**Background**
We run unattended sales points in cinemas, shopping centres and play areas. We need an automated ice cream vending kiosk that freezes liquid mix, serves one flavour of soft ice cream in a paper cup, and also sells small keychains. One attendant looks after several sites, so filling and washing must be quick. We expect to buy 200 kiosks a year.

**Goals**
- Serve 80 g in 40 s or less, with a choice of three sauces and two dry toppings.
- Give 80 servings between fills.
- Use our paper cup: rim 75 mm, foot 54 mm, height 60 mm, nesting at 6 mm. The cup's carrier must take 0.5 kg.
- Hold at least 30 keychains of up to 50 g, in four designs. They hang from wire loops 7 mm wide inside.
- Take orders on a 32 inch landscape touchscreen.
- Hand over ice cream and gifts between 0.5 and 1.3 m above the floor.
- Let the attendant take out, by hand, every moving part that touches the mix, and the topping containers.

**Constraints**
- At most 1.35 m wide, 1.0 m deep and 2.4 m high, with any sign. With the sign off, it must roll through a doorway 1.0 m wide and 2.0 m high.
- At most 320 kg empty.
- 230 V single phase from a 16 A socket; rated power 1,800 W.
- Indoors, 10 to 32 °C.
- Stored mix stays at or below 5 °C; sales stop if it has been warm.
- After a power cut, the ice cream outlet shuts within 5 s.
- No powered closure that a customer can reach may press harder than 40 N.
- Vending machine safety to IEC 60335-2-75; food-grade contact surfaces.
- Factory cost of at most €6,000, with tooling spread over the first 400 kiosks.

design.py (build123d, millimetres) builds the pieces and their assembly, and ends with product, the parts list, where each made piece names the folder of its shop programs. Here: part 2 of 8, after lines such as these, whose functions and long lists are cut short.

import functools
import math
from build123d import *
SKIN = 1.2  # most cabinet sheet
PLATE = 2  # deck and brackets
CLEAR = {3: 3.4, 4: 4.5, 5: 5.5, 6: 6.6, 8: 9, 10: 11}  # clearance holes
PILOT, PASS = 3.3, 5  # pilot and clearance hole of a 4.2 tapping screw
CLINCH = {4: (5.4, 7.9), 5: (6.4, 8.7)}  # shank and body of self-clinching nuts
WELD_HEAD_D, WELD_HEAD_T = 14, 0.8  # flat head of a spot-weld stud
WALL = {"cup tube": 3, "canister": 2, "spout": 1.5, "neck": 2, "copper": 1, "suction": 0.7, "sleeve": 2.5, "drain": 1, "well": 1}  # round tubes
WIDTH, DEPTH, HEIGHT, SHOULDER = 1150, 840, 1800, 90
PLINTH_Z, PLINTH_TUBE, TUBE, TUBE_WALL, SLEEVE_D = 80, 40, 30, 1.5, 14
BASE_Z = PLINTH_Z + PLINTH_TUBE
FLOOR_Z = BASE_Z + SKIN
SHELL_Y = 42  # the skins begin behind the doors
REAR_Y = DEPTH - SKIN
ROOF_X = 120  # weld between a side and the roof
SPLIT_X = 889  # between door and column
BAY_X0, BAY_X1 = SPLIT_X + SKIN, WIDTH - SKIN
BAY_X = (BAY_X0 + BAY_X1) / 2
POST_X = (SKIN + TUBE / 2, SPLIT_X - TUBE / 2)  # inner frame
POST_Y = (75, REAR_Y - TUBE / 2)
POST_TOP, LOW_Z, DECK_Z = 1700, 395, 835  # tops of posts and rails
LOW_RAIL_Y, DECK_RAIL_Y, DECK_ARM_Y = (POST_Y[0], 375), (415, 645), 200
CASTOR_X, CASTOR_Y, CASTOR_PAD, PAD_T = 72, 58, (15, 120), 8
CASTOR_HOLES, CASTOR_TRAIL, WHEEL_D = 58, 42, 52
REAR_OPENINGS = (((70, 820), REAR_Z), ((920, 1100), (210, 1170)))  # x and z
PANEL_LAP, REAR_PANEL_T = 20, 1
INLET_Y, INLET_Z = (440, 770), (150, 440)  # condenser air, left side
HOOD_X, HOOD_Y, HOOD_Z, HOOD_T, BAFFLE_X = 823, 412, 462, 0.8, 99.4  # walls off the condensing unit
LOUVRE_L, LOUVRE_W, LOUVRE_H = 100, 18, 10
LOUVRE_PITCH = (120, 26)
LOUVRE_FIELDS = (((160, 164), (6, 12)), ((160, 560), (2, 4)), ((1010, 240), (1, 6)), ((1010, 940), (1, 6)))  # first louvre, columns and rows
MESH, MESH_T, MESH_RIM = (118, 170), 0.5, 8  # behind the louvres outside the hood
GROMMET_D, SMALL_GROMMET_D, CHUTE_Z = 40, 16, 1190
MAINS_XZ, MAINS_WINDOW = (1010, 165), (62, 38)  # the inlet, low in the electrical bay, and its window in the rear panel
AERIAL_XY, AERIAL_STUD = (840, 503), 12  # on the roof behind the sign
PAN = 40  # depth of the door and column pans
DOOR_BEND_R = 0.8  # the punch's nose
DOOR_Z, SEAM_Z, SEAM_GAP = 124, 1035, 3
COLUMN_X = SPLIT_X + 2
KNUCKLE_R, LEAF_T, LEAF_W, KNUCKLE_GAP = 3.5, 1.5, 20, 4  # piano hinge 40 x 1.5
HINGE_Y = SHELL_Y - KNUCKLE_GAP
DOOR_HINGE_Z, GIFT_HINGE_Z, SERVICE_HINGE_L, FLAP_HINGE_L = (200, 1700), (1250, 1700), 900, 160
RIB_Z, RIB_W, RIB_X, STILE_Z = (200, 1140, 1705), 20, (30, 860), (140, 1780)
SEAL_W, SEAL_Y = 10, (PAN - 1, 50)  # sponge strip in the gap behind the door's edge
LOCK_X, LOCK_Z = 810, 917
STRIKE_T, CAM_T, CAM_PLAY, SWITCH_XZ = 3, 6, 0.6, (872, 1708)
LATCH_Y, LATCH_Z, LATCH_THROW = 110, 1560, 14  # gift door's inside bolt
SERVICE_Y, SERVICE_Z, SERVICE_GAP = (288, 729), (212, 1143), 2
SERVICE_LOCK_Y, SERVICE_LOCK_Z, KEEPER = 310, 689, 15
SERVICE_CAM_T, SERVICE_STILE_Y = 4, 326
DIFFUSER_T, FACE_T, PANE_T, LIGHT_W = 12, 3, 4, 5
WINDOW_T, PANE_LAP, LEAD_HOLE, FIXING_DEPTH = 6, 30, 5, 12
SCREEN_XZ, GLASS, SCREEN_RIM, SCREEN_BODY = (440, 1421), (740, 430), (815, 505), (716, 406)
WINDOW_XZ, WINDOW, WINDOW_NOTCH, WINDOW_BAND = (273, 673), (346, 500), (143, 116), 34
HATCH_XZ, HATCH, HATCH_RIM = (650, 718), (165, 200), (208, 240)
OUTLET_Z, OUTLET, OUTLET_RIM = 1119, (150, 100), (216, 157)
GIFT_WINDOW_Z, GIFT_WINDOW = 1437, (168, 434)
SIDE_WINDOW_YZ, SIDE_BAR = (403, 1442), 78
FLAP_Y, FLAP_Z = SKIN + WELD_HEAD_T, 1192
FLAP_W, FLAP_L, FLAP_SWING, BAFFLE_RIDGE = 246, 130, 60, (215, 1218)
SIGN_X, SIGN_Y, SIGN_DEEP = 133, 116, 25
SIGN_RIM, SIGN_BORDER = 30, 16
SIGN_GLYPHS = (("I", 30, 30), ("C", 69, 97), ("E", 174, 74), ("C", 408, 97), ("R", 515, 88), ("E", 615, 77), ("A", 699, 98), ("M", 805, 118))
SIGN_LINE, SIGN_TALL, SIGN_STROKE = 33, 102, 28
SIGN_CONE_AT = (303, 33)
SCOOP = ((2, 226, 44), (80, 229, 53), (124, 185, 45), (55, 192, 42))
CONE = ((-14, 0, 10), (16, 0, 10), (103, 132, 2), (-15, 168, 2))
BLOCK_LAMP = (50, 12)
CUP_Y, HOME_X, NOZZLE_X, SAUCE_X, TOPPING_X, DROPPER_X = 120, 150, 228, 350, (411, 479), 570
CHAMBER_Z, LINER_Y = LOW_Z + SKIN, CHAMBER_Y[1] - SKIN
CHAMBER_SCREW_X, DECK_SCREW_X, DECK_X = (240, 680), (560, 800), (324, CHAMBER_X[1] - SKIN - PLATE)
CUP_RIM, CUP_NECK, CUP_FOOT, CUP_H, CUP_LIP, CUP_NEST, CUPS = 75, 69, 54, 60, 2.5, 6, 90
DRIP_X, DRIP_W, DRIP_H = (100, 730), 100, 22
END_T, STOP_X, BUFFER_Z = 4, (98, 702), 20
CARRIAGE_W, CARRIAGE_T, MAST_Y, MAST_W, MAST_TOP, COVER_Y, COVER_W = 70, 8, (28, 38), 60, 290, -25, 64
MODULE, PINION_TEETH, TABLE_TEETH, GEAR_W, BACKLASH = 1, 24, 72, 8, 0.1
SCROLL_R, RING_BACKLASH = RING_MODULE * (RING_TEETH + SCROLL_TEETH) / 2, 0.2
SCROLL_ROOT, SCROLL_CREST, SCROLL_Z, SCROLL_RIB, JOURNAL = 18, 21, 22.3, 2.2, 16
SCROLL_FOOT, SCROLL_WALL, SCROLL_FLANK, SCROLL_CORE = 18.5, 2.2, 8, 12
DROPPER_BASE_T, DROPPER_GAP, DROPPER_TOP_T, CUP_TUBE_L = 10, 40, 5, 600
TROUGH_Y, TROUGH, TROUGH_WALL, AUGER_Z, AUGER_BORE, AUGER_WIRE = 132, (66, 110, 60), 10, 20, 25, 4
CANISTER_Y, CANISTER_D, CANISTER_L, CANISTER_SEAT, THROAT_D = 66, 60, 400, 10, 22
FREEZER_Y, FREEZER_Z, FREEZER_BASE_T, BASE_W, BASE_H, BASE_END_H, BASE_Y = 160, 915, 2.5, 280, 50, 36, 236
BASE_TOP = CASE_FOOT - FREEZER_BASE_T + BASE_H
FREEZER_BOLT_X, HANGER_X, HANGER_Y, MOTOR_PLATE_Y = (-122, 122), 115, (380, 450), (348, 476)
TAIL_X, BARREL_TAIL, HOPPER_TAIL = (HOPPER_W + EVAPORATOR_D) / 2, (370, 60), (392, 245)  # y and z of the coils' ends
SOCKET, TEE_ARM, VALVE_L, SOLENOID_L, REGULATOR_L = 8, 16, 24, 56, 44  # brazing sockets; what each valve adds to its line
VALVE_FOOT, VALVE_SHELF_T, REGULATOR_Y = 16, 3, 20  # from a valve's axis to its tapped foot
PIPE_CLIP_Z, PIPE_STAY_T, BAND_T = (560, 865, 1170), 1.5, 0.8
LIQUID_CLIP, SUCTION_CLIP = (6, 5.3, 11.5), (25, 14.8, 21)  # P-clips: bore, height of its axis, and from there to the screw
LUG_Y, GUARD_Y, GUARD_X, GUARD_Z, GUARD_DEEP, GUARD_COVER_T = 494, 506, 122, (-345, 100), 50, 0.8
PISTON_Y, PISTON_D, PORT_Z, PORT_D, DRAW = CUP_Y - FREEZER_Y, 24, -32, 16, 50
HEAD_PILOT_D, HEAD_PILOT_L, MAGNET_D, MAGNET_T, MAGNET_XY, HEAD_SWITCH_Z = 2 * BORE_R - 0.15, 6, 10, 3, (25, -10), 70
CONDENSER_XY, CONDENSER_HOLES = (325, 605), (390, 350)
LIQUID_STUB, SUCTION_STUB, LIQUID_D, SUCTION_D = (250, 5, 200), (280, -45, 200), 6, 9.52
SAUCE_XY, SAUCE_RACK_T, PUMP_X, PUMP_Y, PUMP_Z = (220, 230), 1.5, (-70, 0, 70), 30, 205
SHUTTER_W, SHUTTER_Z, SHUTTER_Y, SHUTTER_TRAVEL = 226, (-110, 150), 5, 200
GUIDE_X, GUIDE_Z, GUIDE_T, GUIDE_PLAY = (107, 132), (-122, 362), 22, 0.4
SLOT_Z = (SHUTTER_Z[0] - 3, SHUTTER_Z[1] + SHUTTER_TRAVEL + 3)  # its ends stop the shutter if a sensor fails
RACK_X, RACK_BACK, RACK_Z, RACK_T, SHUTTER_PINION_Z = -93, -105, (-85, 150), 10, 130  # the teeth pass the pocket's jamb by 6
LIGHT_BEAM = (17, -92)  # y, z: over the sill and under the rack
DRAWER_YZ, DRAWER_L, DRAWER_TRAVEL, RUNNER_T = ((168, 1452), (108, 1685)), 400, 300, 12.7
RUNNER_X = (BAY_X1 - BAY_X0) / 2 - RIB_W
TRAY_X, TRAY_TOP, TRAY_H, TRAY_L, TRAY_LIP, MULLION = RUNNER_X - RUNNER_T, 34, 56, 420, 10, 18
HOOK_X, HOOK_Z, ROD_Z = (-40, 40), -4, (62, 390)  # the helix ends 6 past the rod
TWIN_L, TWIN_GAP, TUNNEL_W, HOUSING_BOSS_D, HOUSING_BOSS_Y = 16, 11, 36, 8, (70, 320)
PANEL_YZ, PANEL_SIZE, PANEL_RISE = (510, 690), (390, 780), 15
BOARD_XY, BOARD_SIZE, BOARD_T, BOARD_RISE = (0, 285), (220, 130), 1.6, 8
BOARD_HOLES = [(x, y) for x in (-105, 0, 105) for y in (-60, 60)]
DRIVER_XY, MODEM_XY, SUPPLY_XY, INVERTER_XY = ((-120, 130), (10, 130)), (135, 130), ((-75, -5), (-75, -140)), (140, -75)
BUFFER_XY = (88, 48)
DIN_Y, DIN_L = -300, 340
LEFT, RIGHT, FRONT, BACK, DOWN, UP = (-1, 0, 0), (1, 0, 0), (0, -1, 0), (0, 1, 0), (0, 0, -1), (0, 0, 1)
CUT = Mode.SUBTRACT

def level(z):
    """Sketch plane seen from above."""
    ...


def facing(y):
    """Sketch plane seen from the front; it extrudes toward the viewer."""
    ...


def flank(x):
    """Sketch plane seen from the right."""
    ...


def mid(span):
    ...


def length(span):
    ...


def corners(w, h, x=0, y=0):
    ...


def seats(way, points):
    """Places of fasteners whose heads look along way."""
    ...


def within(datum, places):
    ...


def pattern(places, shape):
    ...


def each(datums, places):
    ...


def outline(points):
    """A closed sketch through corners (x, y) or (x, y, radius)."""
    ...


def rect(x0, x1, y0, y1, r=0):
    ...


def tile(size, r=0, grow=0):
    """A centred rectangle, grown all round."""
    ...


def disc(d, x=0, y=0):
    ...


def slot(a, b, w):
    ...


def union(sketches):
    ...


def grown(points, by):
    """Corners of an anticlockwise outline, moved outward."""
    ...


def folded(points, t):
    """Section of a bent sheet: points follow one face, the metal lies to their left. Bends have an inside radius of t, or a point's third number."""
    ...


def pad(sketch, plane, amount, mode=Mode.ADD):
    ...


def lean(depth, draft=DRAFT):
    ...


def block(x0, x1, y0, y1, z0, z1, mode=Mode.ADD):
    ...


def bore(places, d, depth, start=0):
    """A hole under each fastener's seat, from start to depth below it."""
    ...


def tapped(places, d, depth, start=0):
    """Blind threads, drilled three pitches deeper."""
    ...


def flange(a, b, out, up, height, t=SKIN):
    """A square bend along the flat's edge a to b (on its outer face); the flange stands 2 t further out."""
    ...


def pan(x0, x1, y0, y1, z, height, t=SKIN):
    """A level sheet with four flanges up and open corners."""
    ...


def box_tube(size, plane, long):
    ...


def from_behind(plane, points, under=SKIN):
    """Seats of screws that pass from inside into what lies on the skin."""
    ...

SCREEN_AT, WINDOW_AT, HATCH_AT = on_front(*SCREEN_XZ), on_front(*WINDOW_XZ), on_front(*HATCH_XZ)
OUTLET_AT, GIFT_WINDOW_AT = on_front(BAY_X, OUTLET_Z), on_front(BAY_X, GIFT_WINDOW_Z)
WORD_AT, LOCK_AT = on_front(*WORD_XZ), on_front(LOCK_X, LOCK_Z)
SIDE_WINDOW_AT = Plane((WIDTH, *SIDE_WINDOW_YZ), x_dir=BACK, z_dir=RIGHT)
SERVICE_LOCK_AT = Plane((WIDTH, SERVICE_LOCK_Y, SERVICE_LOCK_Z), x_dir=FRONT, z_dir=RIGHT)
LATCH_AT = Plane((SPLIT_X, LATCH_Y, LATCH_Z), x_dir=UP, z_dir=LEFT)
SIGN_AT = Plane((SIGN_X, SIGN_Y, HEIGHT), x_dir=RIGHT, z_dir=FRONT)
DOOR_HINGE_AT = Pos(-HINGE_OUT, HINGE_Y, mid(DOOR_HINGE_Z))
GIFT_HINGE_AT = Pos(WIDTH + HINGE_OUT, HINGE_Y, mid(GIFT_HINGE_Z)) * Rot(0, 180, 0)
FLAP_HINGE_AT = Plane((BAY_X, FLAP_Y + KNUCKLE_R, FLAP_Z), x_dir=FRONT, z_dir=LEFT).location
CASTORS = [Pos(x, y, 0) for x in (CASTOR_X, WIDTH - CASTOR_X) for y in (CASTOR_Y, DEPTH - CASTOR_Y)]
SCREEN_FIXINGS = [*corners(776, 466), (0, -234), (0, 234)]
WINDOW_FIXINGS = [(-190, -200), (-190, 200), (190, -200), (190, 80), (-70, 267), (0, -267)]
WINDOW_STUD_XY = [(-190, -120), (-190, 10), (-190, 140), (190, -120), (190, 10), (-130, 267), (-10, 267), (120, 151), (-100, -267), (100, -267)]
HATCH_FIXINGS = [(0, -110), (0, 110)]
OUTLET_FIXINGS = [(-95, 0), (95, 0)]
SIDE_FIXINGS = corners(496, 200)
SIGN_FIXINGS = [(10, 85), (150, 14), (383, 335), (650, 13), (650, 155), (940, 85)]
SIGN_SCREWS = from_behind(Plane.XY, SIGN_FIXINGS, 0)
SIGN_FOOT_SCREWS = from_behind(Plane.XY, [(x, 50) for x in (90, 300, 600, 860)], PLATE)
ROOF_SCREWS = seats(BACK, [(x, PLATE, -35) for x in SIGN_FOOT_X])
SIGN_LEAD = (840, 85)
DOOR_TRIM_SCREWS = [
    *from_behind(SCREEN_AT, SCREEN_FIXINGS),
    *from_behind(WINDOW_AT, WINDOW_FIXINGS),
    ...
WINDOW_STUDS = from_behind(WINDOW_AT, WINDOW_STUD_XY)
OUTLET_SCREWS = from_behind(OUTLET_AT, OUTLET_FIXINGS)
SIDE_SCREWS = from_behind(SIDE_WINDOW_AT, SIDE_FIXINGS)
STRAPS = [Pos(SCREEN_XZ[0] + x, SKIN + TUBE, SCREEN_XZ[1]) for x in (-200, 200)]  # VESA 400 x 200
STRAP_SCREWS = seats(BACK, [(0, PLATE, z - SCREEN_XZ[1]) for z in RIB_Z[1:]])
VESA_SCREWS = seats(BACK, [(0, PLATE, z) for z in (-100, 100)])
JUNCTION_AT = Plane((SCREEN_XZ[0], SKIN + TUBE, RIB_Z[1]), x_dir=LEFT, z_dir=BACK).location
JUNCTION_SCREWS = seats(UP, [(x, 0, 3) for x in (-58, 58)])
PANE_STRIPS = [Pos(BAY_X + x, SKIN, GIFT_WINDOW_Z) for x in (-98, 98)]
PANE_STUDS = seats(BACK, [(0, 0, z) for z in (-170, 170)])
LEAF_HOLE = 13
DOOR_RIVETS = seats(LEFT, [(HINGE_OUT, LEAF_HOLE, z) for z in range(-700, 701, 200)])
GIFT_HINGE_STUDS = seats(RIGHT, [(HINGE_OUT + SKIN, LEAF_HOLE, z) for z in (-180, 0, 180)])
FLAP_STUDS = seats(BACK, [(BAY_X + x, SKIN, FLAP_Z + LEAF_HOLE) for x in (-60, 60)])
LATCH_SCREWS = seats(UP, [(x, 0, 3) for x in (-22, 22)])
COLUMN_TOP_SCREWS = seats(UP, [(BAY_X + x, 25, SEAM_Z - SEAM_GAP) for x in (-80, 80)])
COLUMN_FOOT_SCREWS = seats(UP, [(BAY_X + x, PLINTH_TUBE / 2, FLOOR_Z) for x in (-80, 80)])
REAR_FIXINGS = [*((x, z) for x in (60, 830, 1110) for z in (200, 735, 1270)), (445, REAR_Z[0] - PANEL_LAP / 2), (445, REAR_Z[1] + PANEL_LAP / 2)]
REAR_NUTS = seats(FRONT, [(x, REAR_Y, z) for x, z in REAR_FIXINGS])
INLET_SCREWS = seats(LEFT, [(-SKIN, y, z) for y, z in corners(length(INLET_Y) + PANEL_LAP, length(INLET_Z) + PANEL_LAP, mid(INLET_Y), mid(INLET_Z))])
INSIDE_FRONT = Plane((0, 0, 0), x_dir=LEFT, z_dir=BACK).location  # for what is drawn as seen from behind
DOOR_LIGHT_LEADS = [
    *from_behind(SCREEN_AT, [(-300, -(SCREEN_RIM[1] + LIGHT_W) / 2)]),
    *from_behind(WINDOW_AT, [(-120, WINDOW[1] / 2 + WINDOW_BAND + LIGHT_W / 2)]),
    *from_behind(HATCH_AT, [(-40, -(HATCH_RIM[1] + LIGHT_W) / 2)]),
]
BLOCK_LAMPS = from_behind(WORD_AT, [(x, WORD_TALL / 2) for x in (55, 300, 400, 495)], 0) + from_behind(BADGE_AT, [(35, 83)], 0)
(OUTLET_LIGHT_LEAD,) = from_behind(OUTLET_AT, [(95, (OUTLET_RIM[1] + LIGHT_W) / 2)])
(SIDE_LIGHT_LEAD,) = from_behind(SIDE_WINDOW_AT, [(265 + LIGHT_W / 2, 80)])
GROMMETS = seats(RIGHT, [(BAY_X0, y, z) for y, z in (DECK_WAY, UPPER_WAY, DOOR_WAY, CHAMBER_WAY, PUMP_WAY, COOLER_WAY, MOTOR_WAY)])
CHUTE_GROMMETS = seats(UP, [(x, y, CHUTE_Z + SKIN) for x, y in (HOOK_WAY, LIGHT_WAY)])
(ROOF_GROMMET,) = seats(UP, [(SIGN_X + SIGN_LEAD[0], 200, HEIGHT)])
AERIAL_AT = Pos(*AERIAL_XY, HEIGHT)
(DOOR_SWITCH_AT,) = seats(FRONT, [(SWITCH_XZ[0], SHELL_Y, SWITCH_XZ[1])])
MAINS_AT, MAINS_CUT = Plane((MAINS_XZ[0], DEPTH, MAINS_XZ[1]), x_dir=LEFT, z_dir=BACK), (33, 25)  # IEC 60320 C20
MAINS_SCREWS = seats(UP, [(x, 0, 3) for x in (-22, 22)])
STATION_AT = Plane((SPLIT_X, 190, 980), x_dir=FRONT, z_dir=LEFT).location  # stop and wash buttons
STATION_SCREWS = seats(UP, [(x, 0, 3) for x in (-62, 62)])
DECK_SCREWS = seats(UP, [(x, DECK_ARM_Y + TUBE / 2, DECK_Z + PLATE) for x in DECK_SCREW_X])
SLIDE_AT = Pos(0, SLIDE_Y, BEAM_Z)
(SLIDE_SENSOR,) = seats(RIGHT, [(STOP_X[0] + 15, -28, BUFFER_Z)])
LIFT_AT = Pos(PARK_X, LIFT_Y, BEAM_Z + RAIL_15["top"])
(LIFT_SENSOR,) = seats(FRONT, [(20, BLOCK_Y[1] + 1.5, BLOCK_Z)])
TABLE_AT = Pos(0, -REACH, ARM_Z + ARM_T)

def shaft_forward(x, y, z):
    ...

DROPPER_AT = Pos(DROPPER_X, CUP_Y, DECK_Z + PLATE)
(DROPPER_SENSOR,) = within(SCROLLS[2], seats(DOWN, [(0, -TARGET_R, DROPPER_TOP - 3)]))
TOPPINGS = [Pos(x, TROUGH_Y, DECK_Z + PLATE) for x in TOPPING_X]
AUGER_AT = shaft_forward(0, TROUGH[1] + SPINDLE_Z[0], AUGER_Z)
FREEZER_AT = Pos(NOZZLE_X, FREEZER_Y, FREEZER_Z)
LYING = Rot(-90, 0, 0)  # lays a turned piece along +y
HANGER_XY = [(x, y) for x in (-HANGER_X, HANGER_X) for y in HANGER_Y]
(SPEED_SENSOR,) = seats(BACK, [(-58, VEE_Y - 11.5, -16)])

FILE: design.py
(HEAD_SWITCH,) = seats(DOWN, [(*MAGNET_XY, HEAD_SWITCH_Z)])
VALVES = [Pos(-TAIL_X, *tail) for tail in (BARREL_TAIL, HOPPER_TAIL)]
LIQUID_TEE = (-TAIL_X, HOPPER_TAIL[0] + VALVE_L + SOLENOID_L + TEE_ARM - SOCKET, HOPPER_TAIL[1])
REGULATOR_AT = Pos(TAIL_X, *HOPPER_TAIL)
SUCTION_TEE = (TAIL_X, HOPPER_TAIL[0] + REGULATOR_L + TEE_ARM - SOCKET, HOPPER_TAIL[1])
SOLENOID_FOOT, REGULATOR_FOOT = seats(DOWN, [(0, y, -VALVE_FOOT) for y in (SOLENOID_L / 2, REGULATOR_Y)])
VALVE_FEET = [*each(VALVES, [Pos(0, VALVE_L, 0) * SOLENOID_FOOT]), REGULATOR_AT * REGULATOR_FOOT]
VALVE_SHELVES = [FREEZER_AT * Pos(foot.position.X, 0, foot.position.Z) for foot in VALVE_FEET]
CONDENSER_AT = Pos(*CONDENSER_XY, FLOOR_Z)
CONDENSER_BOLTS = seats(UP, [(x, y, 2) for x, y in corners(*CONDENSER_HOLES)])
LIQUID_WAY, SUCTION_WAY = (Pos(CONDENSER_XY[0] + x, CONDENSER_XY[1] + y, HOOD_Z) for x, y, _ in (LIQUID_STUB, SUCTION_STUB))
PIPE_STAY_X, PIPE_STAY_Y = LIQUID_WAY.position.X + LIQUID_CLIP[1], SUCTION_WAY.position.Y + SUCTION_CLIP[1]
LIQUID_CLIPS = [Plane((PIPE_STAY_X, LIQUID_WAY.position.Y - LIQUID_CLIP[2], z), x_dir=BACK, z_dir=LEFT).location for z in PIPE_CLIP_Z]
SUCTION_CLIPS = [Plane((SUCTION_WAY.position.X + SUCTION_CLIP[2], PIPE_STAY_Y, z), x_dir=LEFT, z_dir=FRONT).location for z in PIPE_CLIP_Z]
BOLT_WAYS = [Pos(x, y, HOOD_Z) for x, y in corners(*CONDENSER_HOLES, *CONDENSER_XY)[::2]]
SAUCE_AT = Pos(*SAUCE_XY, FLOOR_Z)
SAUCE_RACK_SCREWS = seats(UP, [(x, -45, SAUCE_RACK_T) for x in (-122, 122)])
PUMPS = [shaft_forward(x, PUMP_Y, PUMP_Z) for x in PUMP_X]
PUMP_SCREWS = seats(UP, [(x, 0, 3) for x in (-27, 27)])

# Shutter
SHUTTER_AT = Pos(HATCH_XZ[0], 0, HATCH_XZ[1])
GUIDE_Y, GUIDE_STUD_X, GUIDE_STUD_Z = SKIN + GUIDE_T, GUIDE_X[1] - 10, (-70, 110, 150, 310)
GUIDE_SINK = WELD_HEAD_D + 2
GUIDE_STUDS = seats(BACK, [(s * GUIDE_STUD_X, SKIN, z) for s in (-1, 1) for z in GUIDE_STUD_Z])
SHUTTER_MOTOR_AT = shaft_forward(RACK_X + MODULE * PINION_TEETH / 2, GUIDE_Y + PLATE, SHUTTER_PINION_Z)
RACK_SCREWS = seats(FRONT, [(RACK_BACK + 5, SHUTTER_Y, z) for z in (-65, 30, 125)])
LIMIT_SENSORS = seats(LEFT, [(SHUTTER_W / 2 + 1.5, SHUTTER_Y + PANE_T / 2, z) for z in (SLOT_Z[0] + 8, SLOT_Z[1] - 8)])
BEAM_SENSORS = seats(RIGHT, [(-GUIDE_X[0], *LIGHT_BEAM)]) + seats(LEFT, [(GUIDE_X[0], *LIGHT_BEAM)])

# Gift drawers
DRAWERS = [Pos(BAY_X, y, z) for y, z in DRAWER_YZ]
RUNNERS = [Location(), Rot(0, 180, 0)]
RUNNER_SCREWS = seats(LEFT, [(RUNNER_X - SKIN, y, 0) for y in (40, 360)])
TRAY_SCREWS = seats(RIGHT, [(TRAY_X + PLATE, y, 0) for y in (80, 320)])
TRAY_NUTS = seats(LEFT, [(TRAY_X - SKIN, s.position.Y, 0) for s in TRAY_SCREWS])
HOOKS = [shaft_forward(x, TRAY_L, HOOK_Z) for x in HOOK_X]
HEADS = [Pos(x, 0, 0) for x in HOOK_X]
HEAD_SCREWS = seats(UP, [(0, y, TRAY_TOP) for y in HOUSING_BOSS_Y])

# Electrical plate
PANEL_AT = Plane((BAY_X0 + PANEL_RISE, *PANEL_YZ), x_dir=BACK, z_dir=RIGHT).location
PANEL_SCREWS = seats(UP, [(x, y, SKIN - PANEL_RISE) for x, y in corners(PANEL_SIZE[0] + 24, PANEL_SIZE[1] - 40)])
BOARD_POSTS = [Pos(BOARD_XY[0] + x, BOARD_XY[1] + y, -SKIN) for x, y in BOARD_HOLES]
DRIVERS, SUPPLIES = [Pos(*p) for p in DRIVER_XY], [Pos(*p) for p in SUPPLY_XY]
DRIVER_SCREWS, MODEM_SCREWS = seats(UP, [(x, 0, 3) for x in (-54, 54)]), seats(UP, [(x, 0, 3) for x in (-47, 47)])
INVERTER_SCREWS = seats(UP, [(0, y, 3) for y in (-80, 80)])
SUPPLY_SCREWS = seats(DOWN, [(x, y, -SKIN) for x, y in corners(150, 50)])
DIN_SCREWS = seats(UP, [(x, DIN_Y, 1) for x in (10 - DIN_L / 2, DIN_L / 2 - 10)])
UNIT_SCREWS = each(DRIVERS, DRIVER_SCREWS) + each([Pos(*MODEM_XY), Pos(*BUFFER_XY)], MODEM_SCREWS) + within(Pos(*INVERTER_XY), INVERTER_SCREWS) + DIN_SCREWS
EARTH_STUD, BOND_STUD = seats(RIGHT, [(BAY_X0, 780, z) for z in (400, 340)])
PLATE_STUD = Pos(160, -365)
(FREEZER_STUD,) = seats(RIGHT, [(BASE_W / 2, 425, BASE_TOP - 16)])
SERVICE_STUD, FLOOR_STUD, DOOR_STUD = Pos(WIDTH - 8.5, 680, SERVICE_Z[0] + SKIN) * Rot(0, 0, 90), Pos(70, 110, FLOOR_Z), Pos(70, PAN / 2, DOOR_Z + SKIN)

# Places in the cabinet that several parts share
OVER, FLUSH = Rot(180, 0, 0), Pos(0, 0, -SKIN)
PIPE_STAY_NUTS = each(LIQUID_CLIPS + SUCTION_CLIPS, [Pos(0, 0, -PIPE_STAY_T) * OVER])
WHEELS = each(CASTORS, [Pos(CASTOR_TRAIL, 0, WHEEL_D / 2) * LYING])
ALL_HOOKS, AUGERS = each(DRAWERS, HOOKS), each(TOPPINGS, [AUGER_AT])
CANISTER_AT = Pos(0, CANISTER_Y, TROUGH[2] - CANISTER_SEAT)
BOTTLES = [SAUCE_AT * Pos(x, -56, SAUCE_RACK_T) for x in PUMP_X]
PISTON_AT = FREEZER_AT * Pos(0, PISTON_Y, 0)
TURNTABLE_AT = LIFT_AT * TABLE_AT * Rot(0, 0, 180 / TABLE_TEETH)
DRIP_AT = Pos(mid(DRIP_X), CUP_Y + 15, CHAMBER_Z)
FAN_AT = CONDENSER_AT * Pos(-140, 0, 165) * Rot(0, 90, 0)
GIFT_LAMPS = [Plane((BAY_X1, y, GIFT_WINDOW_Z), x_dir=FRONT, z_dir=LEFT) for y in (85, REAR_Y - 12)]
REAR_LAMP_AT = Plane((BAY_X, REAR_Y, CHUTE_Z + 20), x_dir=RIGHT, z_dir=FRONT)
(PULLEY_SCREW,) = seats(BACK, [(0, 7.5, 8.25)])
SENSOR_LOCKS = [SLIDE_AT * SLIDE_SENSOR * Pos(0, 0, -15 - END_T) * OVER, LIFT_AT * LIFT_SENSOR * Pos(0, 0, LIFT_SENSOR.position.Y - MAST_Y[1]) * OVER,
                FREEZER_AT * SPEED_SENSOR * Pos(0, 0, LUG_Y - SPEED_SENSOR.position.Y), DROPPER_AT * DROPPER_SENSOR * Pos(0, 0, -3 - DROPPER_TOP_T) * OVER,
                FREEZER_AT * HEAD_SWITCH * Pos(0, 0, -END_T) * OVER]
EARTH_STUDS = [EARTH_STUD, BOND_STUD, PANEL_AT * PLATE_STUD, SERVICE_STUD, FLOOR_STUD, DOOR_STUD, FREEZER_AT * FREEZER_STUD]
STACK_Z = SCROLL_Z + CUP_NEST + SCROLL_RIB - lean(SCROLL_R - CUP_RIM / 2 - SCROLL_ROOT, SCROLL_FLANK)


def hangers(z):
    return [FREEZER_AT * Pos(x, y, z) for x, y in HANGER_XY]


# ======================================================================== Plinth and frame
def mitred_tube(long):
    with BuildPart() as tube:
        box_tube((PLINTH_TUBE, PLINTH_TUBE), Plane((0, PLINTH_TUBE / 2, PLINTH_TUBE / 2), x_dir=BACK, z_dir=RIGHT), long)
        pad(outline([(0, 0), (long, 0), (long - 2 * PLINTH_TUBE, 2 * PLINTH_TUBE), (2 * PLINTH_TUBE, 2 * PLINTH_TUBE)]), level(0), PLINTH_TUBE, Mode.INTERSECT)
    return tube.part


def make_plinth_front():
    with BuildPart() as tube:
        add(mitred_tube(WIDTH))
        bore(within(Pos(0, 0, -PLINTH_Z), COLUMN_FOOT_SCREWS), PILOT, 5)
    return tube.part


def make_plinth_side():
    return mitred_tube(DEPTH)


def make_plinth_cross():
    with BuildPart() as tube:
        box_tube((PLINTH_TUBE, PLINTH_TUBE), facing(PLINTH_TUBE), 2 * PLINTH_TUBE - DEPTH)
        bore(seats(UP, [(0, CONDENSER_XY[1] + s * CONDENSER_HOLES[1] / 2, PLINTH_TUBE / 2) for s in (-1, 1)]), SLEEVE_D, PLINTH_TUBE)
    return tube.part


def make_plinth_sleeve():
    """A tapped boss through the tube."""
    with BuildPart() as sleeve:
        pad(disc(SLEEVE_D), level(0), PLINTH_TUBE)
        tapped([Pos(0, 0, PLINTH_TUBE)], 8, 18)
    return sleeve.part


def make_rail_sleeve():
    """Keeps a through bolt from crushing the tube."""
    return round_tube(SLEEVE_D, WALL["sleeve"], 0, TUBE)


def make_castor_pad():
    """Lies under both tubes of a corner; turned over, it suits the next corner."""
    with BuildPart() as plate:
        pad(rect(*CASTOR_PAD, *CASTOR_PAD, 12) - disc(45, CASTOR_X, CASTOR_Y), level(-PAD_T / 2), PAD_T)
        bore(seats(UP, [(*at, PAD_T / 2) for at in corners(CASTOR_HOLES, CASTOR_HOLES, CASTOR_X, CASTOR_Y)]), 6, PAD_T)
    return plate.part


def make_post():
    with BuildPart() as tube:
        box_tube((TUBE, TUBE), level(0), POST_TOP - FLOOR_Z)
    return tube.part


def make_side_rail():
    with BuildPart() as tube:
        box_tube((TUBE, TUBE), facing(0), TUBE - length(POST_Y))
    return tube.part


def make_low_rail():
    with BuildPart() as tube:
        box_tube((TUBE, TUBE), flank(POST_X[0] + TUBE / 2), length(POST_X) - TUBE)
        bore(seats(UP, [(x, 0, TUBE / 2) for x in CHAMBER_SCREW_X]), PILOT, 5)
    return tube.part


def make_deck_rail():
    with BuildPart() as tube:
        box_tube((TUBE, TUBE), flank(POST_X[0] + TUBE / 2), length(POST_X) - TUBE)
        bore(seats(UP, [(NOZZLE_X + x, 0, TUBE / 2) for x in FREEZER_BOLT_X]), SLEEVE_D, TUBE)
    return tube.part


def make_deck_arm():
    """Reaches over the liner from the rail behind it, and carries the deck."""
    with BuildPart() as tube:
        box_tube((TUBE, TUBE), facing(DECK_ARM_Y), DECK_ARM_Y + TUBE / 2 - DECK_RAIL_Y[0])
        bore([Pos(0, DECK_SCREWS[0].position.Y, TUBE / 2)], PILOT, 5)
    return tube.part


def make_floor():
    with BuildPart() as floor:
        block(SKIN, BAY_X1, SHELL_Y, REAR_Y, BASE_Z, FLOOR_Z)
        bore(within(CONDENSER_AT, CONDENSER_BOLTS), CLEAR[8], 10)
        bore(within(SAUCE_AT, SAUCE_RACK_SCREWS), PILOT, 10)
        bore([FLOOR_STUD], 5, SKIN)
    return floor.part


# ======================================================================== Skins
def make_left_side():
    with BuildPart() as side:
        pad(folded([(ROOF_X, HEIGHT), (0, HEIGHT, SHOULDER - SKIN), (0, BASE_Z)], SKIN), facing(DEPTH), DEPTH - SHELL_Y)
        pad(rect(*INLET_Y, *INLET_Z, 8), flank(0), SKIN, CUT)
        bore(INLET_SCREWS, PILOT, 5)
        bore(within(DOOR_HINGE_AT, DOOR_RIVETS), PASS, 5)
    return side.part


def make_right_side():
    with BuildPart() as side:
        pad(folded([(WIDTH, BASE_Z), (WIDTH, HEIGHT, SHOULDER - SKIN), (WIDTH - ROOF_X, HEIGHT)], SKIN), facing(DEPTH), DEPTH - SHELL_Y)
        opening = rect(SERVICE_Y[0] - SERVICE_GAP, SERVICE_Y[1] + 2 * KNUCKLE_GAP, SERVICE_Z[0] - SERVICE_GAP, SERVICE_Z[1] + SERVICE_GAP, 2)
        pad(opening, flank(WIDTH), -SKIN, CUT)
        pad(upper_light(-8) + lower_light(-8), SIDE_WINDOW_AT, -SKIN, CUT)
        bore(SIDE_SCREWS, PASS, 5)
        bore([SIDE_LIGHT_LEAD], LEAD_HOLE, SKIN)
        bore(within(GIFT_HINGE_AT, GIFT_HINGE_STUDS), 4, SKIN)
    return side.part


def make_roof():
    with BuildPart() as roof:
        pad(folded([(DEPTH, HEIGHT), (SHELL_Y, HEIGHT), (SHELL_Y, HEIGHT - TUBE)], SKIN), flank(ROOF_X), WIDTH - 2 * ROOF_X)
        bore(within(SIGN_AT.location, ROOF_SCREWS), PILOT, 5)
        bore([ROOF_GROMMET], SMALL_GROMMET_D, 5)
        bore([AERIAL_AT], AERIAL_STUD + 0.5, SKIN)
    return roof.part


def make_rear_wall():
    r, top = SHOULDER - SKIN, HEIGHT - SKIN
    with BuildPart() as wall:
        pad(outline([(SKIN, BASE_Z), (BAY_X1, BASE_Z), (BAY_X1, top, r), (SKIN, top, r)]), facing(DEPTH), SKIN)
        for xs, zs in REAR_OPENINGS:
            pad(rect(*xs, *zs, 10), facing(DEPTH), SKIN, CUT)
        bore(REAR_NUTS, CLINCH[5][0], SKIN)
        pad(tile(MAINS_CUT, 2), MAINS_AT, -SKIN, CUT)
        bore(within(MAINS_AT.location, MAINS_SCREWS), PILOT, 8)
    return wall.part


def louvre(z):
    """The room under a hood that rises from the level z."""
    x, y = LOUVRE_L / 2, LOUVRE_W / 2
    with BuildPart() as hood:
        pad(outline([(-y, z), (y, z), (-y, z + LOUVRE_H)]), flank(-x), LOUVRE_L)
        pad(outline([(-x, z), (x, z), (x - LOUVRE_H, z + LOUVRE_H), (LOUVRE_H - x, z + LOUVRE_H)]), facing(y), LOUVRE_W, Mode.INTERSECT)
    return hood.part

def make_rear_panel():  # drawn as seen from behind
    hoods = [Pos(-x - i * LOUVRE_PITCH[0], z + j * LOUVRE_PITCH[1]) for (x, z), (nx, nz) in LOUVRE_FIELDS for i in range(nx) for j in range(nz)]
    ((left, _), (low, high)), ((_, right), _) = REAR_OPENINGS
    with BuildPart() as panel:
        block(-right - PANEL_LAP, PANEL_LAP - left, low - PANEL_LAP, high + PANEL_LAP, 0, REAR_PANEL_T)
        pad(Pos(-MAINS_XZ[0], MAINS_XZ[1]) * tile(MAINS_WINDOW), level(0), REAR_PANEL_T, CUT)
        add(pattern(hoods, louvre(REAR_PANEL_T)))
        add(pattern(hoods, louvre(0)), mode=CUT)
        bore(seats(UP, [(-x, z, REAR_PANEL_T) for x, z in REAR_FIXINGS]), CLEAR[6], REAR_PANEL_T)
    return panel.part


def make_insect_mesh():  # its weave of 0.6 mm openings is drawn as coarse bars
    w, h = (side - 2 * MESH_RIM for side in MESH)
    with BuildPart() as mesh:
        with BuildSketch():
            Rectangle(*MESH)
            with GridLocations(3, 1, w // 3, 1):
                Rectangle(2, h, mode=CUT)
        extrude(amount=MESH_T)
    return mesh.part


def make_inlet_grille():
    size = (length(INLET_Y), length(INLET_Z))
    with BuildPart() as grille:
        with BuildSketch():
            RectangleRounded(size[0] + 2 * PANEL_LAP, size[1] + 2 * PANEL_LAP, 6)
            with GridLocations(15, 96, 21, 3):
                SlotOverall(88, 9, rotation=90, mode=CUT)
            with GridLocations(size[0] + PANEL_LAP, size[1] + PANEL_LAP, 2, 2):
                Circle(PASS / 2, mode=CUT)
        extrude(amount=SKIN)
    return grille.part


def make_partition():
    """Parts the gift column from the main bay; the door shuts on its front flange."""
    edge = SHELL_Y + 2 * SKIN
    with BuildPart() as wall:
        block(SPLIT_X, BAY_X0, edge, REAR_Y, FLOOR_Z, HEIGHT - SKIN)
        flange((BAY_X0, edge, BASE_Z + SEAL_W), (BAY_X0, edge, HEIGHT - TUBE - 2), FRONT, LEFT, TUBE)
        bore(GROMMETS, GROMMET_D, 5)
        bore(within(LATCH_AT.location, LATCH_SCREWS) + within(PANEL_AT, PANEL_SCREWS) + within(STATION_AT, STATION_SCREWS), PILOT, 8)
        bore([DOOR_SWITCH_AT], 8.2, SKIN)
        bore([LATCH_AT.location], 9, SKIN)
        bore([EARTH_STUD, BOND_STUD], 5, SKIN)
    return wall.part


def make_door_strike():
    """Takes the lock cam's pull to the post."""
    front, post = SHELL_Y + SKIN, POST_Y[0] - TUBE / 2
    with BuildPart() as strike:
        pad(folded([(post, 65), (front, 65), (front, -25), (post, -25)], STRIKE_T), flank(-12), 24)
    return strike.part


def make_gift_chute():
    """Floor of the gift bay; it slopes down to a ledge behind the flap."""
    ledge = OUTLET_Z - 62
    with BuildPart() as chute:
        pad(folded([(8, ledge), (150, ledge), (240, CHUTE_Z), (REAR_Y, CHUTE_Z)], SKIN), flank(BAY_X0), BAY_X1 - BAY_X0)
        for x0, x1 in ((BAY_X0, BAY_X0 + 15), (BAY_X1 - 15, BAY_X1)):  # room for the door's flanges
            block(x0, x1, 0, SHELL_Y + 4, ledge, ledge + SKIN, CUT)
        bore(CHUTE_GROMMETS, GROMMET_D, 5)
        bore(COLUMN_TOP_SCREWS, 10, 0, -40)  # ways for a driver
    return chute.part


def make_gift_baffle():
    """Leads a falling gift forward, and its lip stops the flap. At no angle of the flap is the way round its edge over 40 wide."""
    lip = Vector(FLAP_Y + KNUCKLE_R, FLAP_Z) + Vector(LEAF_T + SKIN - KNUCKLE_R, 4 - FLAP_L).rotate(Axis.Z, FLAP_SWING)
    with BuildPart() as baffle:
        pad(folded([(lip.X, lip.Y), BAFFLE_RIDGE, (BAFFLE_RIDGE[0] + 40, CHUTE_Z + SKIN)], SKIN), flank(BAY_X0), BAY_X1 - BAY_X0)
    return baffle.part


def make_column_bracket():
    half = (BAY_X1 - BAY_X0) / 2 - 2 * END_T
    with BuildPart() as bracket:
        pad(rect(-half, half, SHELL_Y + 4, 90) + rect(-100, 100, 12, 60, 5), level(0), END_T)
        for x, out in ((-half, LEFT), (half, RIGHT)):
            flange((x, SHELL_Y + 4, END_T), (x, 90, END_T), out, DOWN, 25, END_T)
        bore(seats(UP, [(s.position.X - BAY_X, s.position.Y, END_T) for s in COLUMN_TOP_SCREWS]), 4, END_T)
    return bracket.part


# ======================================================================== Doors
BEND = 2 * SKIN  # from a flange's outer face to the flat


def shoulder_face(x, way):
    """The quarter disc that fills a door's face out to its shoulder strip; x is the arc's centre."""
    z = HEIGHT - SHOULDER
    return disc(2 * (SHOULDER - SKIN), x, z) & rect(x + way * BEND, x + way * SHOULDER, z + BEND, HEIGHT)


def make_door():
    """Bent along its two long edges; the shoulder strip and the sill close its ends. The lock edge shuts on the partition's flange."""
    with BuildPart() as door:
        pad(folded([(0, PAN), (0, 0, DOOR_BEND_R), (SPLIT_X, 0, DOOR_BEND_R), (SPLIT_X, SHELL_Y)], SKIN), level(DOOR_Z), HEIGHT - SKIN - DOOR_Z)
        block(0, SHOULDER - BEND, 0, PAN, HEIGHT - SHOULDER + BEND, HEIGHT, CUT)
        block(0, BEND, 0, PAN, HEIGHT - SHOULDER, HEIGHT, CUT)  # bend relief
        pad(shoulder_face(SHOULDER, -1), facing(SKIN), SKIN)
        block(0, BEND, HINGE_Y - KNUCKLE_GAP, PAN, DOOR_HINGE_Z[0] - 0.5, DOOR_HINGE_Z[1] + 0.5, CUT)
        pad(tile(SCREEN_BODY, 4, 1), SCREEN_AT, -SKIN, CUT)
        pad(window_shape(0), WINDOW_AT, -SKIN, CUT)
        pad(tile(HATCH, 5), HATCH_AT, -SKIN, CUT)
        pad(double_d(24.2, 21.2), LOCK_AT, -SKIN, CUT)
        bore(DOOR_TRIM_SCREWS, PASS, 8)
        bore(DOOR_LIGHT_LEADS, LEAD_HOLE, SKIN)
        bore(WINDOW_STUDS, 4, SKIN)
        for lamp in BLOCK_LAMPS:
            pad(tile(BLOCK_LAMP, 1, 1), Plane(lamp), SKIN, CUT)
    return door.part


def make_gift_door():
    x0, x1, z0, z1 = COLUMN_X + BEND, WIDTH - BEND, SEAM_Z + BEND, HEIGHT - BEND
    with BuildPart() as door:
        pad(outline([(x0, z0), (x1, z0), (x1, HEIGHT - SHOULDER + BEND), (WIDTH - SHOULDER + BEND, z1), (x0, z1)]) + shoulder_face(WIDTH - SHOULDER, 1), facing(SKIN), SKIN)
        flange((x0, 0, z0 + SKIN), (x0, 0, z1 - SKIN), LEFT, BACK, SHELL_Y)  # shuts on the roof's flange
        flange((x1, 0, z0 + SKIN), (x1, 0, HEIGHT - SHOULDER), RIGHT, BACK, PAN)
        block(x1, WIDTH, HINGE_Y - KNUCKLE_GAP, PAN, GIFT_HINGE_Z[0] - 1, GIFT_HINGE_Z[1] + 1, CUT)
        flange((x0 + SKIN, 0, z0), (x1 - SKIN, 0, z0), DOWN, BACK, PAN)
        flange((x0 + SKIN, 0, z1), (WIDTH - SHOULDER, 0, z1), UP, BACK, PAN)
        pad(tile(GIFT_WINDOW, 12), GIFT_WINDOW_AT, -SKIN, CUT)
        pad(tile(OUTLET, 5), OUTLET_AT, -SKIN, CUT)
        bore(OUTLET_SCREWS, PASS, 8)
        bore([OUTLET_LIGHT_LEAD], LEAD_HOLE, SKIN)
    return door.part


def make_shoulder_strip():
    """Rolled at one end, welded round the door's corner and along its top, and ground flush."""
    z = HEIGHT - SHOULDER
    with BuildPart() as strip:
        pad((disc(2 * SHOULDER, SHOULDER, z) - disc(2 * (SHOULDER - SKIN), SHOULDER, z)) & rect(-1, SHOULDER, z, HEIGHT + 1), facing(PAN), PAN)
        block(SHOULDER, SPLIT_X, 0, PAN, HEIGHT - SKIN, HEIGHT)
    return strip.part


def make_door_sill():
    """Welded into the door's lower end; it carries the earth stud."""
    with BuildPart() as sill:
        pad(rect(SKIN, SPLIT_X - SKIN, SKIN, PAN, DOOR_BEND_R), level(DOOR_Z), SKIN)
        bore([DOOR_STUD], 5, SKIN)
    return sill.part


def make_gift_shoulder_strip():
    """Rolled, welded round the gift door's corner and ground flush."""
    with BuildPart() as strip:
        pad((disc(2 * SHOULDER) - disc(2 * (SHOULDER - SKIN))) & rect(0, 2 * SHOULDER, 0, 2 * SHOULDER), facing(PAN), PAN)
    return strip.part


def make_column_front():
    with BuildPart() as front:
        pan(-WIDTH, -COLUMN_X, BASE_Z, SEAM_Z - SEAM_GAP, 0, PAN)
        bore(within(INSIDE_FRONT.inverse(), COLUMN_TOP_SCREWS + COLUMN_FOOT_SCREWS), PASS, SKIN)
    return front.part


def make_door_rib():
    with BuildPart() as rib:
        box_tube((TUBE, RIB_W), flank(RIB_X[0]), length(RIB_X))
        bore(seats(BACK, [(s.position.X, TUBE / 2, 0) for s in STRAPS + within(JUNCTION_AT, JUNCTION_SCREWS)]), PILOT, 5)
    return rib.part


def make_door_stile():
    """Stiffens the lock edge from top to bottom."""
    with BuildPart() as stile:
        box_tube((RIB_W, TUBE), level(STILE_Z[0]), length(STILE_Z))
    return stile.part


def cabinet_mouth(inset):
    """The outline of the main bay's skins, seen from the front."""
    right = SPLIT_X - 2 * SKIN
    return outline([(inset, BASE_Z + inset), (right, BASE_Z + inset), (right, HEIGHT - inset), (inset, HEIGHT - inset, SHOULDER - inset)])


def door_seal(z0, z1, tail_to):
    """The door's edge presses 1 into its lip of 3; its tail is stuck inside the skins. The piano hinge shuts the gap between the two seals, the partition's flange the lock side."""
    with BuildPart() as seal:
        pad((cabinet_mouth(0) - cabinet_mouth(SEAL_W)) & rect(-1, WIDTH, z0, z1), facing(SHELL_Y), SHELL_Y - SEAL_Y[0])
        pad((cabinet_mouth(SKIN) - cabinet_mouth(SEAL_W)) & rect(-1, tail_to, z0, z1), facing(SHELL_Y), SHELL_Y - SEAL_Y[1])
    return seal.part


def make_sill_strip():
    return door_seal(0, DOOR_HINGE_Z[0], WIDTH)


def make_head_strip():  # its tail is trimmed off along the roof's flange
    return door_seal(DOOR_HINGE_Z[1], HEIGHT + 1, ROOF_X)


def make_lock_plate():
    """Ties the lock to the stile."""
    return flat(rect(-25, RIB_X[1] - LOCK_X, -60, 60, 3) - double_d(24.2, 21.2), -SKIN - STRIKE_T, STRIKE_T)


def make_screen_strap():
    with BuildPart() as strap:
        pad(tile((40, 600), 4), facing(PLATE), PLATE)
        bore(STRAP_SCREWS, PASS, PLATE)
        bore(VESA_SCREWS, CLEAR[6], PLATE)
    return strap.part


def make_latch_tongue():
    with BuildPart() as tongue:
        pad(folded([(14, 12), (14, -26), (0, -62), (0, 10 - LATCH_Y)], PLATE), level(-12), 24)
        pad(slot((0, -1.5), (0, 1.5), 9.4), flank(14), PLATE, CUT)
    return tongue.part


def make_pane_strip():
    with BuildPart() as strip:
        pad(tile((18, 420), 3), facing(PANE_T + PLATE), PLATE)
        bore(PANE_STUDS, CLEAR[4], 0, -10)
    return strip.part


def make_gift_flap():
    """Hangs on its hinge behind the outlet, as wide as the bay: pushed in against the baffle, it shuts the way up to the stock."""
    with BuildPart() as flap:
        pad(rect(-FLAP_W / 2, FLAP_W / 2, -FLAP_L, -5, 3), facing(0), -SKIN)
        bore(seats(FRONT, [(x, 0, OUTLET_Z - FLAP_Z + z) for x, z in OUTLET_FIXINGS]), 11, SKIN)  # room for the heads of the bezel's screws
    return flap.part


def double_d(d, flats):
    return disc(d) & tile((2 * d, flats))


def make_service_door():
    z0, z1 = SERVICE_Z[0] + BEND, SERVICE_Z[1] - BEND
    with BuildPart() as door:
        block(BAY_X1, WIDTH, *SERVICE_Y, z0, z1)
        for z, out in ((z0, DOWN), (z1, UP)):
            flange((WIDTH, SERVICE_Y[0] + 10, z), (WIDTH, SERVICE_Y[1] - 2, z), out, LEFT, KEEPER)
        pad(double_d(19.2, 16.2), SERVICE_LOCK_AT, -SKIN, CUT)  # cut-out of a 19 mm cam lock
        bore([SERVICE_STUD], 5, SKIN)
    return door.part


def make_service_stile():
    """Stiffens the lock edge from flange to flange: 100 N lifts a corner about 2 mm."""
    with BuildPart() as stile:
        box_tube((TUBE, RIB_W), level(SERVICE_Z[0] + BEND), length(SERVICE_Z) - 2 * BEND)
    return stile.part


def make_service_plate():
    """Ties the cam lock to the stile."""
    return flat(rect(SERVICE_LOCK_Y - SERVICE_STILE_Y, 13, -50, 50, 2) - double_d(19.2, 16.2), -SKIN - STRIKE_T, STRIKE_T)


def make_service_keeper():
    """Welded inside the opening's front edge: the door shuts on one face, the cam on the other."""
    with BuildPart() as tube:
        box_tube((KEEPER, KEEPER), level(-SERVICE_HINGE_L / 2), SERVICE_HINGE_L)
    return tube.part


def hinge_leaf(long, way):
    """A piano hinge's leaf, toward +y (with the pin) or -y."""
    count = 2 * round(long / 100) + 1
    step = long / count
    with BuildPart() as leaf:
        pad(disc(2 * KNUCKLE_R) + rect(KNUCKLE_R - LEAF_T, KNUCKLE_R, 0, way * LEAF_W), level(-long / 2), long)
        with Locations(*[(0, 0, (k + 0.5) * step - long / 2) for k in range(way > 0, count, 2)]):
            Box(10, 2 * KNUCKLE_GAP, step + 0.4, mode=CUT)
        Cylinder(1.95 if way > 0 else 1.99, long, mode=Mode.ADD if way > 0 else CUT)
    return leaf.part


def make_door_hinge():
    with BuildPart() as leaf:
        add(hinge_leaf(length(DOOR_HINGE_Z), 1))
        bore(DOOR_RIVETS, 4.9, 5)
    return leaf.part


def make_gift_hinge():
    with BuildPart() as leaf:
        add(hinge_leaf(length(GIFT_HINGE_Z), 1))
        for stud in GIFT_HINGE_STUDS:  # open slots: the door slides onto its studs
            pad(slot((LEAF_HOLE, stud.position.Z), (LEAF_W + 5, stud.position.Z), CLEAR[4]), flank(0), 5, CUT)
    return leaf.part


def make_flap_hinge():
    with BuildPart() as leaf:
        add(hinge_leaf(FLAP_HINGE_L, 1))
        bore(within(FLAP_HINGE_AT.inverse(), FLAP_STUDS), CLEAR[4], 0, -WELD_HEAD_T - LEAF_T)
    return leaf.part


# ======================================================================== Bezels and panes
def window_shape(grow):
    w, h = WINDOW[0] / 2, WINDOW[1] / 2
    x, z = w - WINDOW_NOTCH[0], h - WINDOW_NOTCH[1]
    return outline(grown([(-w, -h, 30), (w, -h, 30), (w, z, 30), (x, z, 42), (x, h, 30), (-w, h, 30)], grow))


def side_rim(grow):
    return outline(grown([(-224, -274, 36), (224, -274, 36), (265, -100, 300), (265, 238, 105), (-265, 238, 105), (-265, -100, 300)], grow))


def upper_light(grow):
    return outline(grown([(-233, SIDE_BAR / 2, 10), (233, SIDE_BAR / 2, 10), (233, 194, 70), (-233, 194, 70)], grow))


def lower_light(grow):
    top = -SIDE_BAR / 2
    return outline(grown([(-198, -232, 14), (198, -232, 14), (233, -95, 200), (233, top, 10), (-233, top, 10), (-233, -95, 200)], grow))


def flat(sketch, z, t, fixings=()):
    """A piece cut from sheet, tapped M4 for the screws that come from behind: blind, if it is thick enough."""
    screws = seats(DOWN, [(x, y, z) for x, y in fixings])
    with BuildPart() as piece:
        pad(sketch, level(z), t)
        if screws and t > FIXING_DEPTH + 5:
            tapped(screws, 4, FIXING_DEPTH)
        elif screws:
            bore(screws, 4, t)
    return piece.part


def light_strip(rim):
    """Sheathed LED strip, laid round a diffuser's edge."""
    return flat(rim(LIGHT_W) - rim(0), 0, DIFFUSER_T)


screen_rim = functools.partial(tile, SCREEN_RIM, 38)
hatch_rim = functools.partial(tile, HATCH_RIM, 8)
outlet_rim = functools.partial(tile, OUTLET_RIM, 8)


def window_rim(grow):
    return window_shape(WINDOW_BAND + grow)


def make_screen_diffuser():
    return flat(screen_rim(0) - tile(GLASS, 8, 1), 0, DIFFUSER_T, SCREEN_FIXINGS)


def make_screen_bezel():
    return flat(screen_rim(0) - tile(GLASS, 8, 1), DIFFUSER_T, FACE_T)


def make_window_diffuser():
    return flat(window_rim(0) - window_shape(0), 0, DIFFUSER_T, WINDOW_FIXINGS)


def make_window_bezel():
    return flat(window_rim(0) - window_shape(0), DIFFUSER_T, FACE_T)


def make_window_pane():
    with BuildPart() as pane:
        pad(window_shape(PANE_LAP), level(-SKIN), -WINDOW_T)
        bore(from_behind(Plane.XY, WINDOW_FIXINGS), 10, 0, -WINDOW_T)  # room for the heads of the bezel's screws
        bore(from_behind(Plane.XY, WINDOW_STUD_XY), 7, 0, -WINDOW_T)
    return pane.part


def make_window_frame():
    """Backs the pane all round against a push from outside."""
    with BuildPart() as frame:
        pad(window_shape(PANE_LAP) - window_shape(6), level(-SKIN - WINDOW_T), -PLATE)
        bore(from_behind(Plane.XY, WINDOW_STUD_XY), CLEAR[4], 0, -10)
    return frame.part


def make_hatch_diffuser():
    return flat(hatch_rim(0) - tile(HATCH, 5), 0, DIFFUSER_T, HATCH_FIXINGS)


def make_hatch_bezel():
    return flat(hatch_rim(0) - tile(HATCH, 5, 3), DIFFUSER_T, FACE_T)


def make_outlet_diffuser():
    return flat(outlet_rim(0) - tile(OUTLET, 5), 0, DIFFUSER_T, OUTLET_FIXINGS)


def make_outlet_bezel():
    return flat(outlet_rim(0) - tile(OUTLET, 5, 5), DIFFUSER_T, FACE_T)


def make_side_diffuser():
    return flat(side_rim(0) - upper_light(0) - lower_light(0), PANE_T, DIFFUSER_T - PANE_T, SIDE_FIXINGS)


def make_side_bezel():
    return flat(side_rim(0) - upper_light(0) - lower_light(0), DIFFUSER_T, FACE_T)


def make_side_pane():
    """One pane for both lights, clamped between skin and diffuser."""
    return flat(side_rim(-0.5) - [disc(7, *at) for at in SIDE_FIXINGS], 0, PANE_T)


def make_gift_pane():
    with BuildPart() as pane:
        pad(tile((GIFT_WINDOW[0] + 52, GIFT_WINDOW[1] + 14), 5), level(-SKIN), -PANE_T)
        bore([GIFT_WINDOW_AT.location.inverse() * strip * stud for strip in PANE_STRIPS for stud in PANE_STUDS], WELD_HEAD_D + 2, 0, -10)
    return pane.part


# ======================================================================== Roof sign and lit door blocks
def glyph(kind, w, h, s):
    """The opening in a light box's face through which one sign shines; bridges hold the islands."""
    if kind == "I":
        return rect(0, w, 0, h, 4)
    if kind == "C":
        r = min(w, h) / 2 - 1
        mouth = outline([(w / 2, h * 0.42), (w + 1, h * 0.28), (w + 1, h * 0.72), (w / 2, h * 0.58)])
        return rect(0, w, 0, h, r) - rect(s, w - s + 4, s - 2, h - s + 2, r - s + 1) - mouth
    if kind == "E":
        arm, gap = 0.25 * h, 0.125 * h
        return rect(0, w, 0, h, 4) - [rect(s, w + 9, y, y + gap, 2) for y in (arm, h - arm - gap)] - rect(0.85 * w, w + 9, arm + 1, h - arm - 1)
    if kind == "R":
        body = outline([(0, 0, 3), (s, 0, 3), (s + 2, 0.3 * h), (w - 1.25 * s, 0, 3), (w, 0, 2), (0.7 * w, 0.4 * h), (0.95 * w, 0.48 * h, 0.2 * h), (0.95 * w, h, 0.3 * h), (0, h, 3)])
        return body - disc(0.2 * h, 0.47 * w, 0.66 * h) - rect(0.47 * w - 1.5, 0.47 * w + 1.5, 0.66 * h, h + 1)
    if kind == "A":
        body = outline([(0, 0, 3), (1.1 * s, 0, 2), (1.25 * s, 0.16 * h), (w - 1.25 * s, 0.16 * h), (w - 1.1 * s, 0, 2), (w, 0, 3), (0.7 * w, h, 4), (0.3 * w, h, 4)])
        return body - disc(0.15 * h, w / 2, 0.48 * h) - rect(w / 2 - 1.5, w / 2 + 1.5, 0, 0.48 * h)
    return outline([(0, 0, 3), (s, 0, 3), (s + 2, 0.48 * h), (w / 2, 0.04 * h, 3), (w - s - 2, 0.48 * h), (w - s, 0, 3), (w, 0, 3),
                    (w - 6, h, 3), (w - s - 6, h, 3), (w / 2, 0.56 * h), (s + 6, h, 3), (6, h, 3)])


def glyph_border(kind, w, h, grow):
    """The contour that the case follows round one sign."""
    if kind == "A":
        return outline(grown([(0, 0, 3), (w, 0, 3), (0.7 * w, h, 4), (0.3 * w, h, 4)], grow))
    if kind == "M":
        return outline(grown([(0, 0, 3), (w, 0, 3), (w - 6, h, 8), (0.74 * w, h, 8), (w / 2, 0.74 * h, 0), (0.26 * w, h, 8), (6, h, 8)], grow))
    r = min(w, h) / 2 - 1 if kind == "C" else 4
    return outline(grown([(0, 0, r), (w, 0, min(r, 20)), (w, h, 0.3 * h if kind in "CR" else r), (0, h, r)], grow))


def word(glyphs, h, s):
    return [Pos(x, 0) * glyph(kind, w, h, s) for kind, x, w in glyphs]


def word_border(glyphs, h, grow):
    core = rect(glyphs[0][1] + 20, glyphs[-1][1] + 20, 7 - grow, h + grow - 7)
    return union([core, *(Pos(x, 0) * glyph_border(kind, w, h, grow) for kind, x, w in glyphs)])


def scoop(k, grow):
    return union([disc(2 * (k * r + grow), k * x, k * y) for x, y, r in SCOOP])


def wafer(k, grow):
    return outline(grown([(k * x, k * y, k * r) for x, y, r in CONE], grow))


def cone_lights(k):
    """Openings for a dripping scoop and its cone, at the scale k."""
    def cream(grow):
        return scoop(k, grow) + [slot((k * x, k * 165), (k * (x - dx), k * y), k * w + 2 * grow) for x, dx, y, w in ((34, 16, 125, 18), (66, 9, 140, 14))]

    return [cream(0), Sketch([(wafer(k, 0) - cream(4)).faces().sort_by(SortBy.AREA)[-1]])]


@functools.cache
def sign_shape(grow):
    parts = [Pos(0, SIGN_LINE) * word_border(g, SIGN_TALL, grow) for g in (SIGN_GLYPHS[:3], SIGN_GLYPHS[3:])]
    parts += [Pos(*SIGN_CONE_AT) * s for s in (scoop(1, grow), wafer(1, grow))]
    parts += [rect(240, 300, 50 - grow, 128 + grow), rect(330, 450, 85 - grow / 2, 180)]  # webs beside the cone
    return Sketch([Face(union(parts).face().outer_wire())])


def make_sign_back():
    with BuildPart() as back:
        pad(sign_shape(SIGN_RIM), level(0), SKIN)
        bore(SIGN_SCREWS, PASS, SKIN)
        bore(SIGN_FOOT_SCREWS, PILOT, 5)
        pad(disc(8, *SIGN_LEAD), level(0), SKIN, CUT)
    return back.part


def make_sign_case():
    return flat(sign_shape(SIGN_RIM) - sign_shape(SIGN_BORDER - 6), SKIN, SIGN_DEEP, SIGN_FIXINGS)


def make_sign_diffuser():
    return flat(sign_shape(SIGN_BORDER), SKIN + SIGN_DEEP, FACE_T)
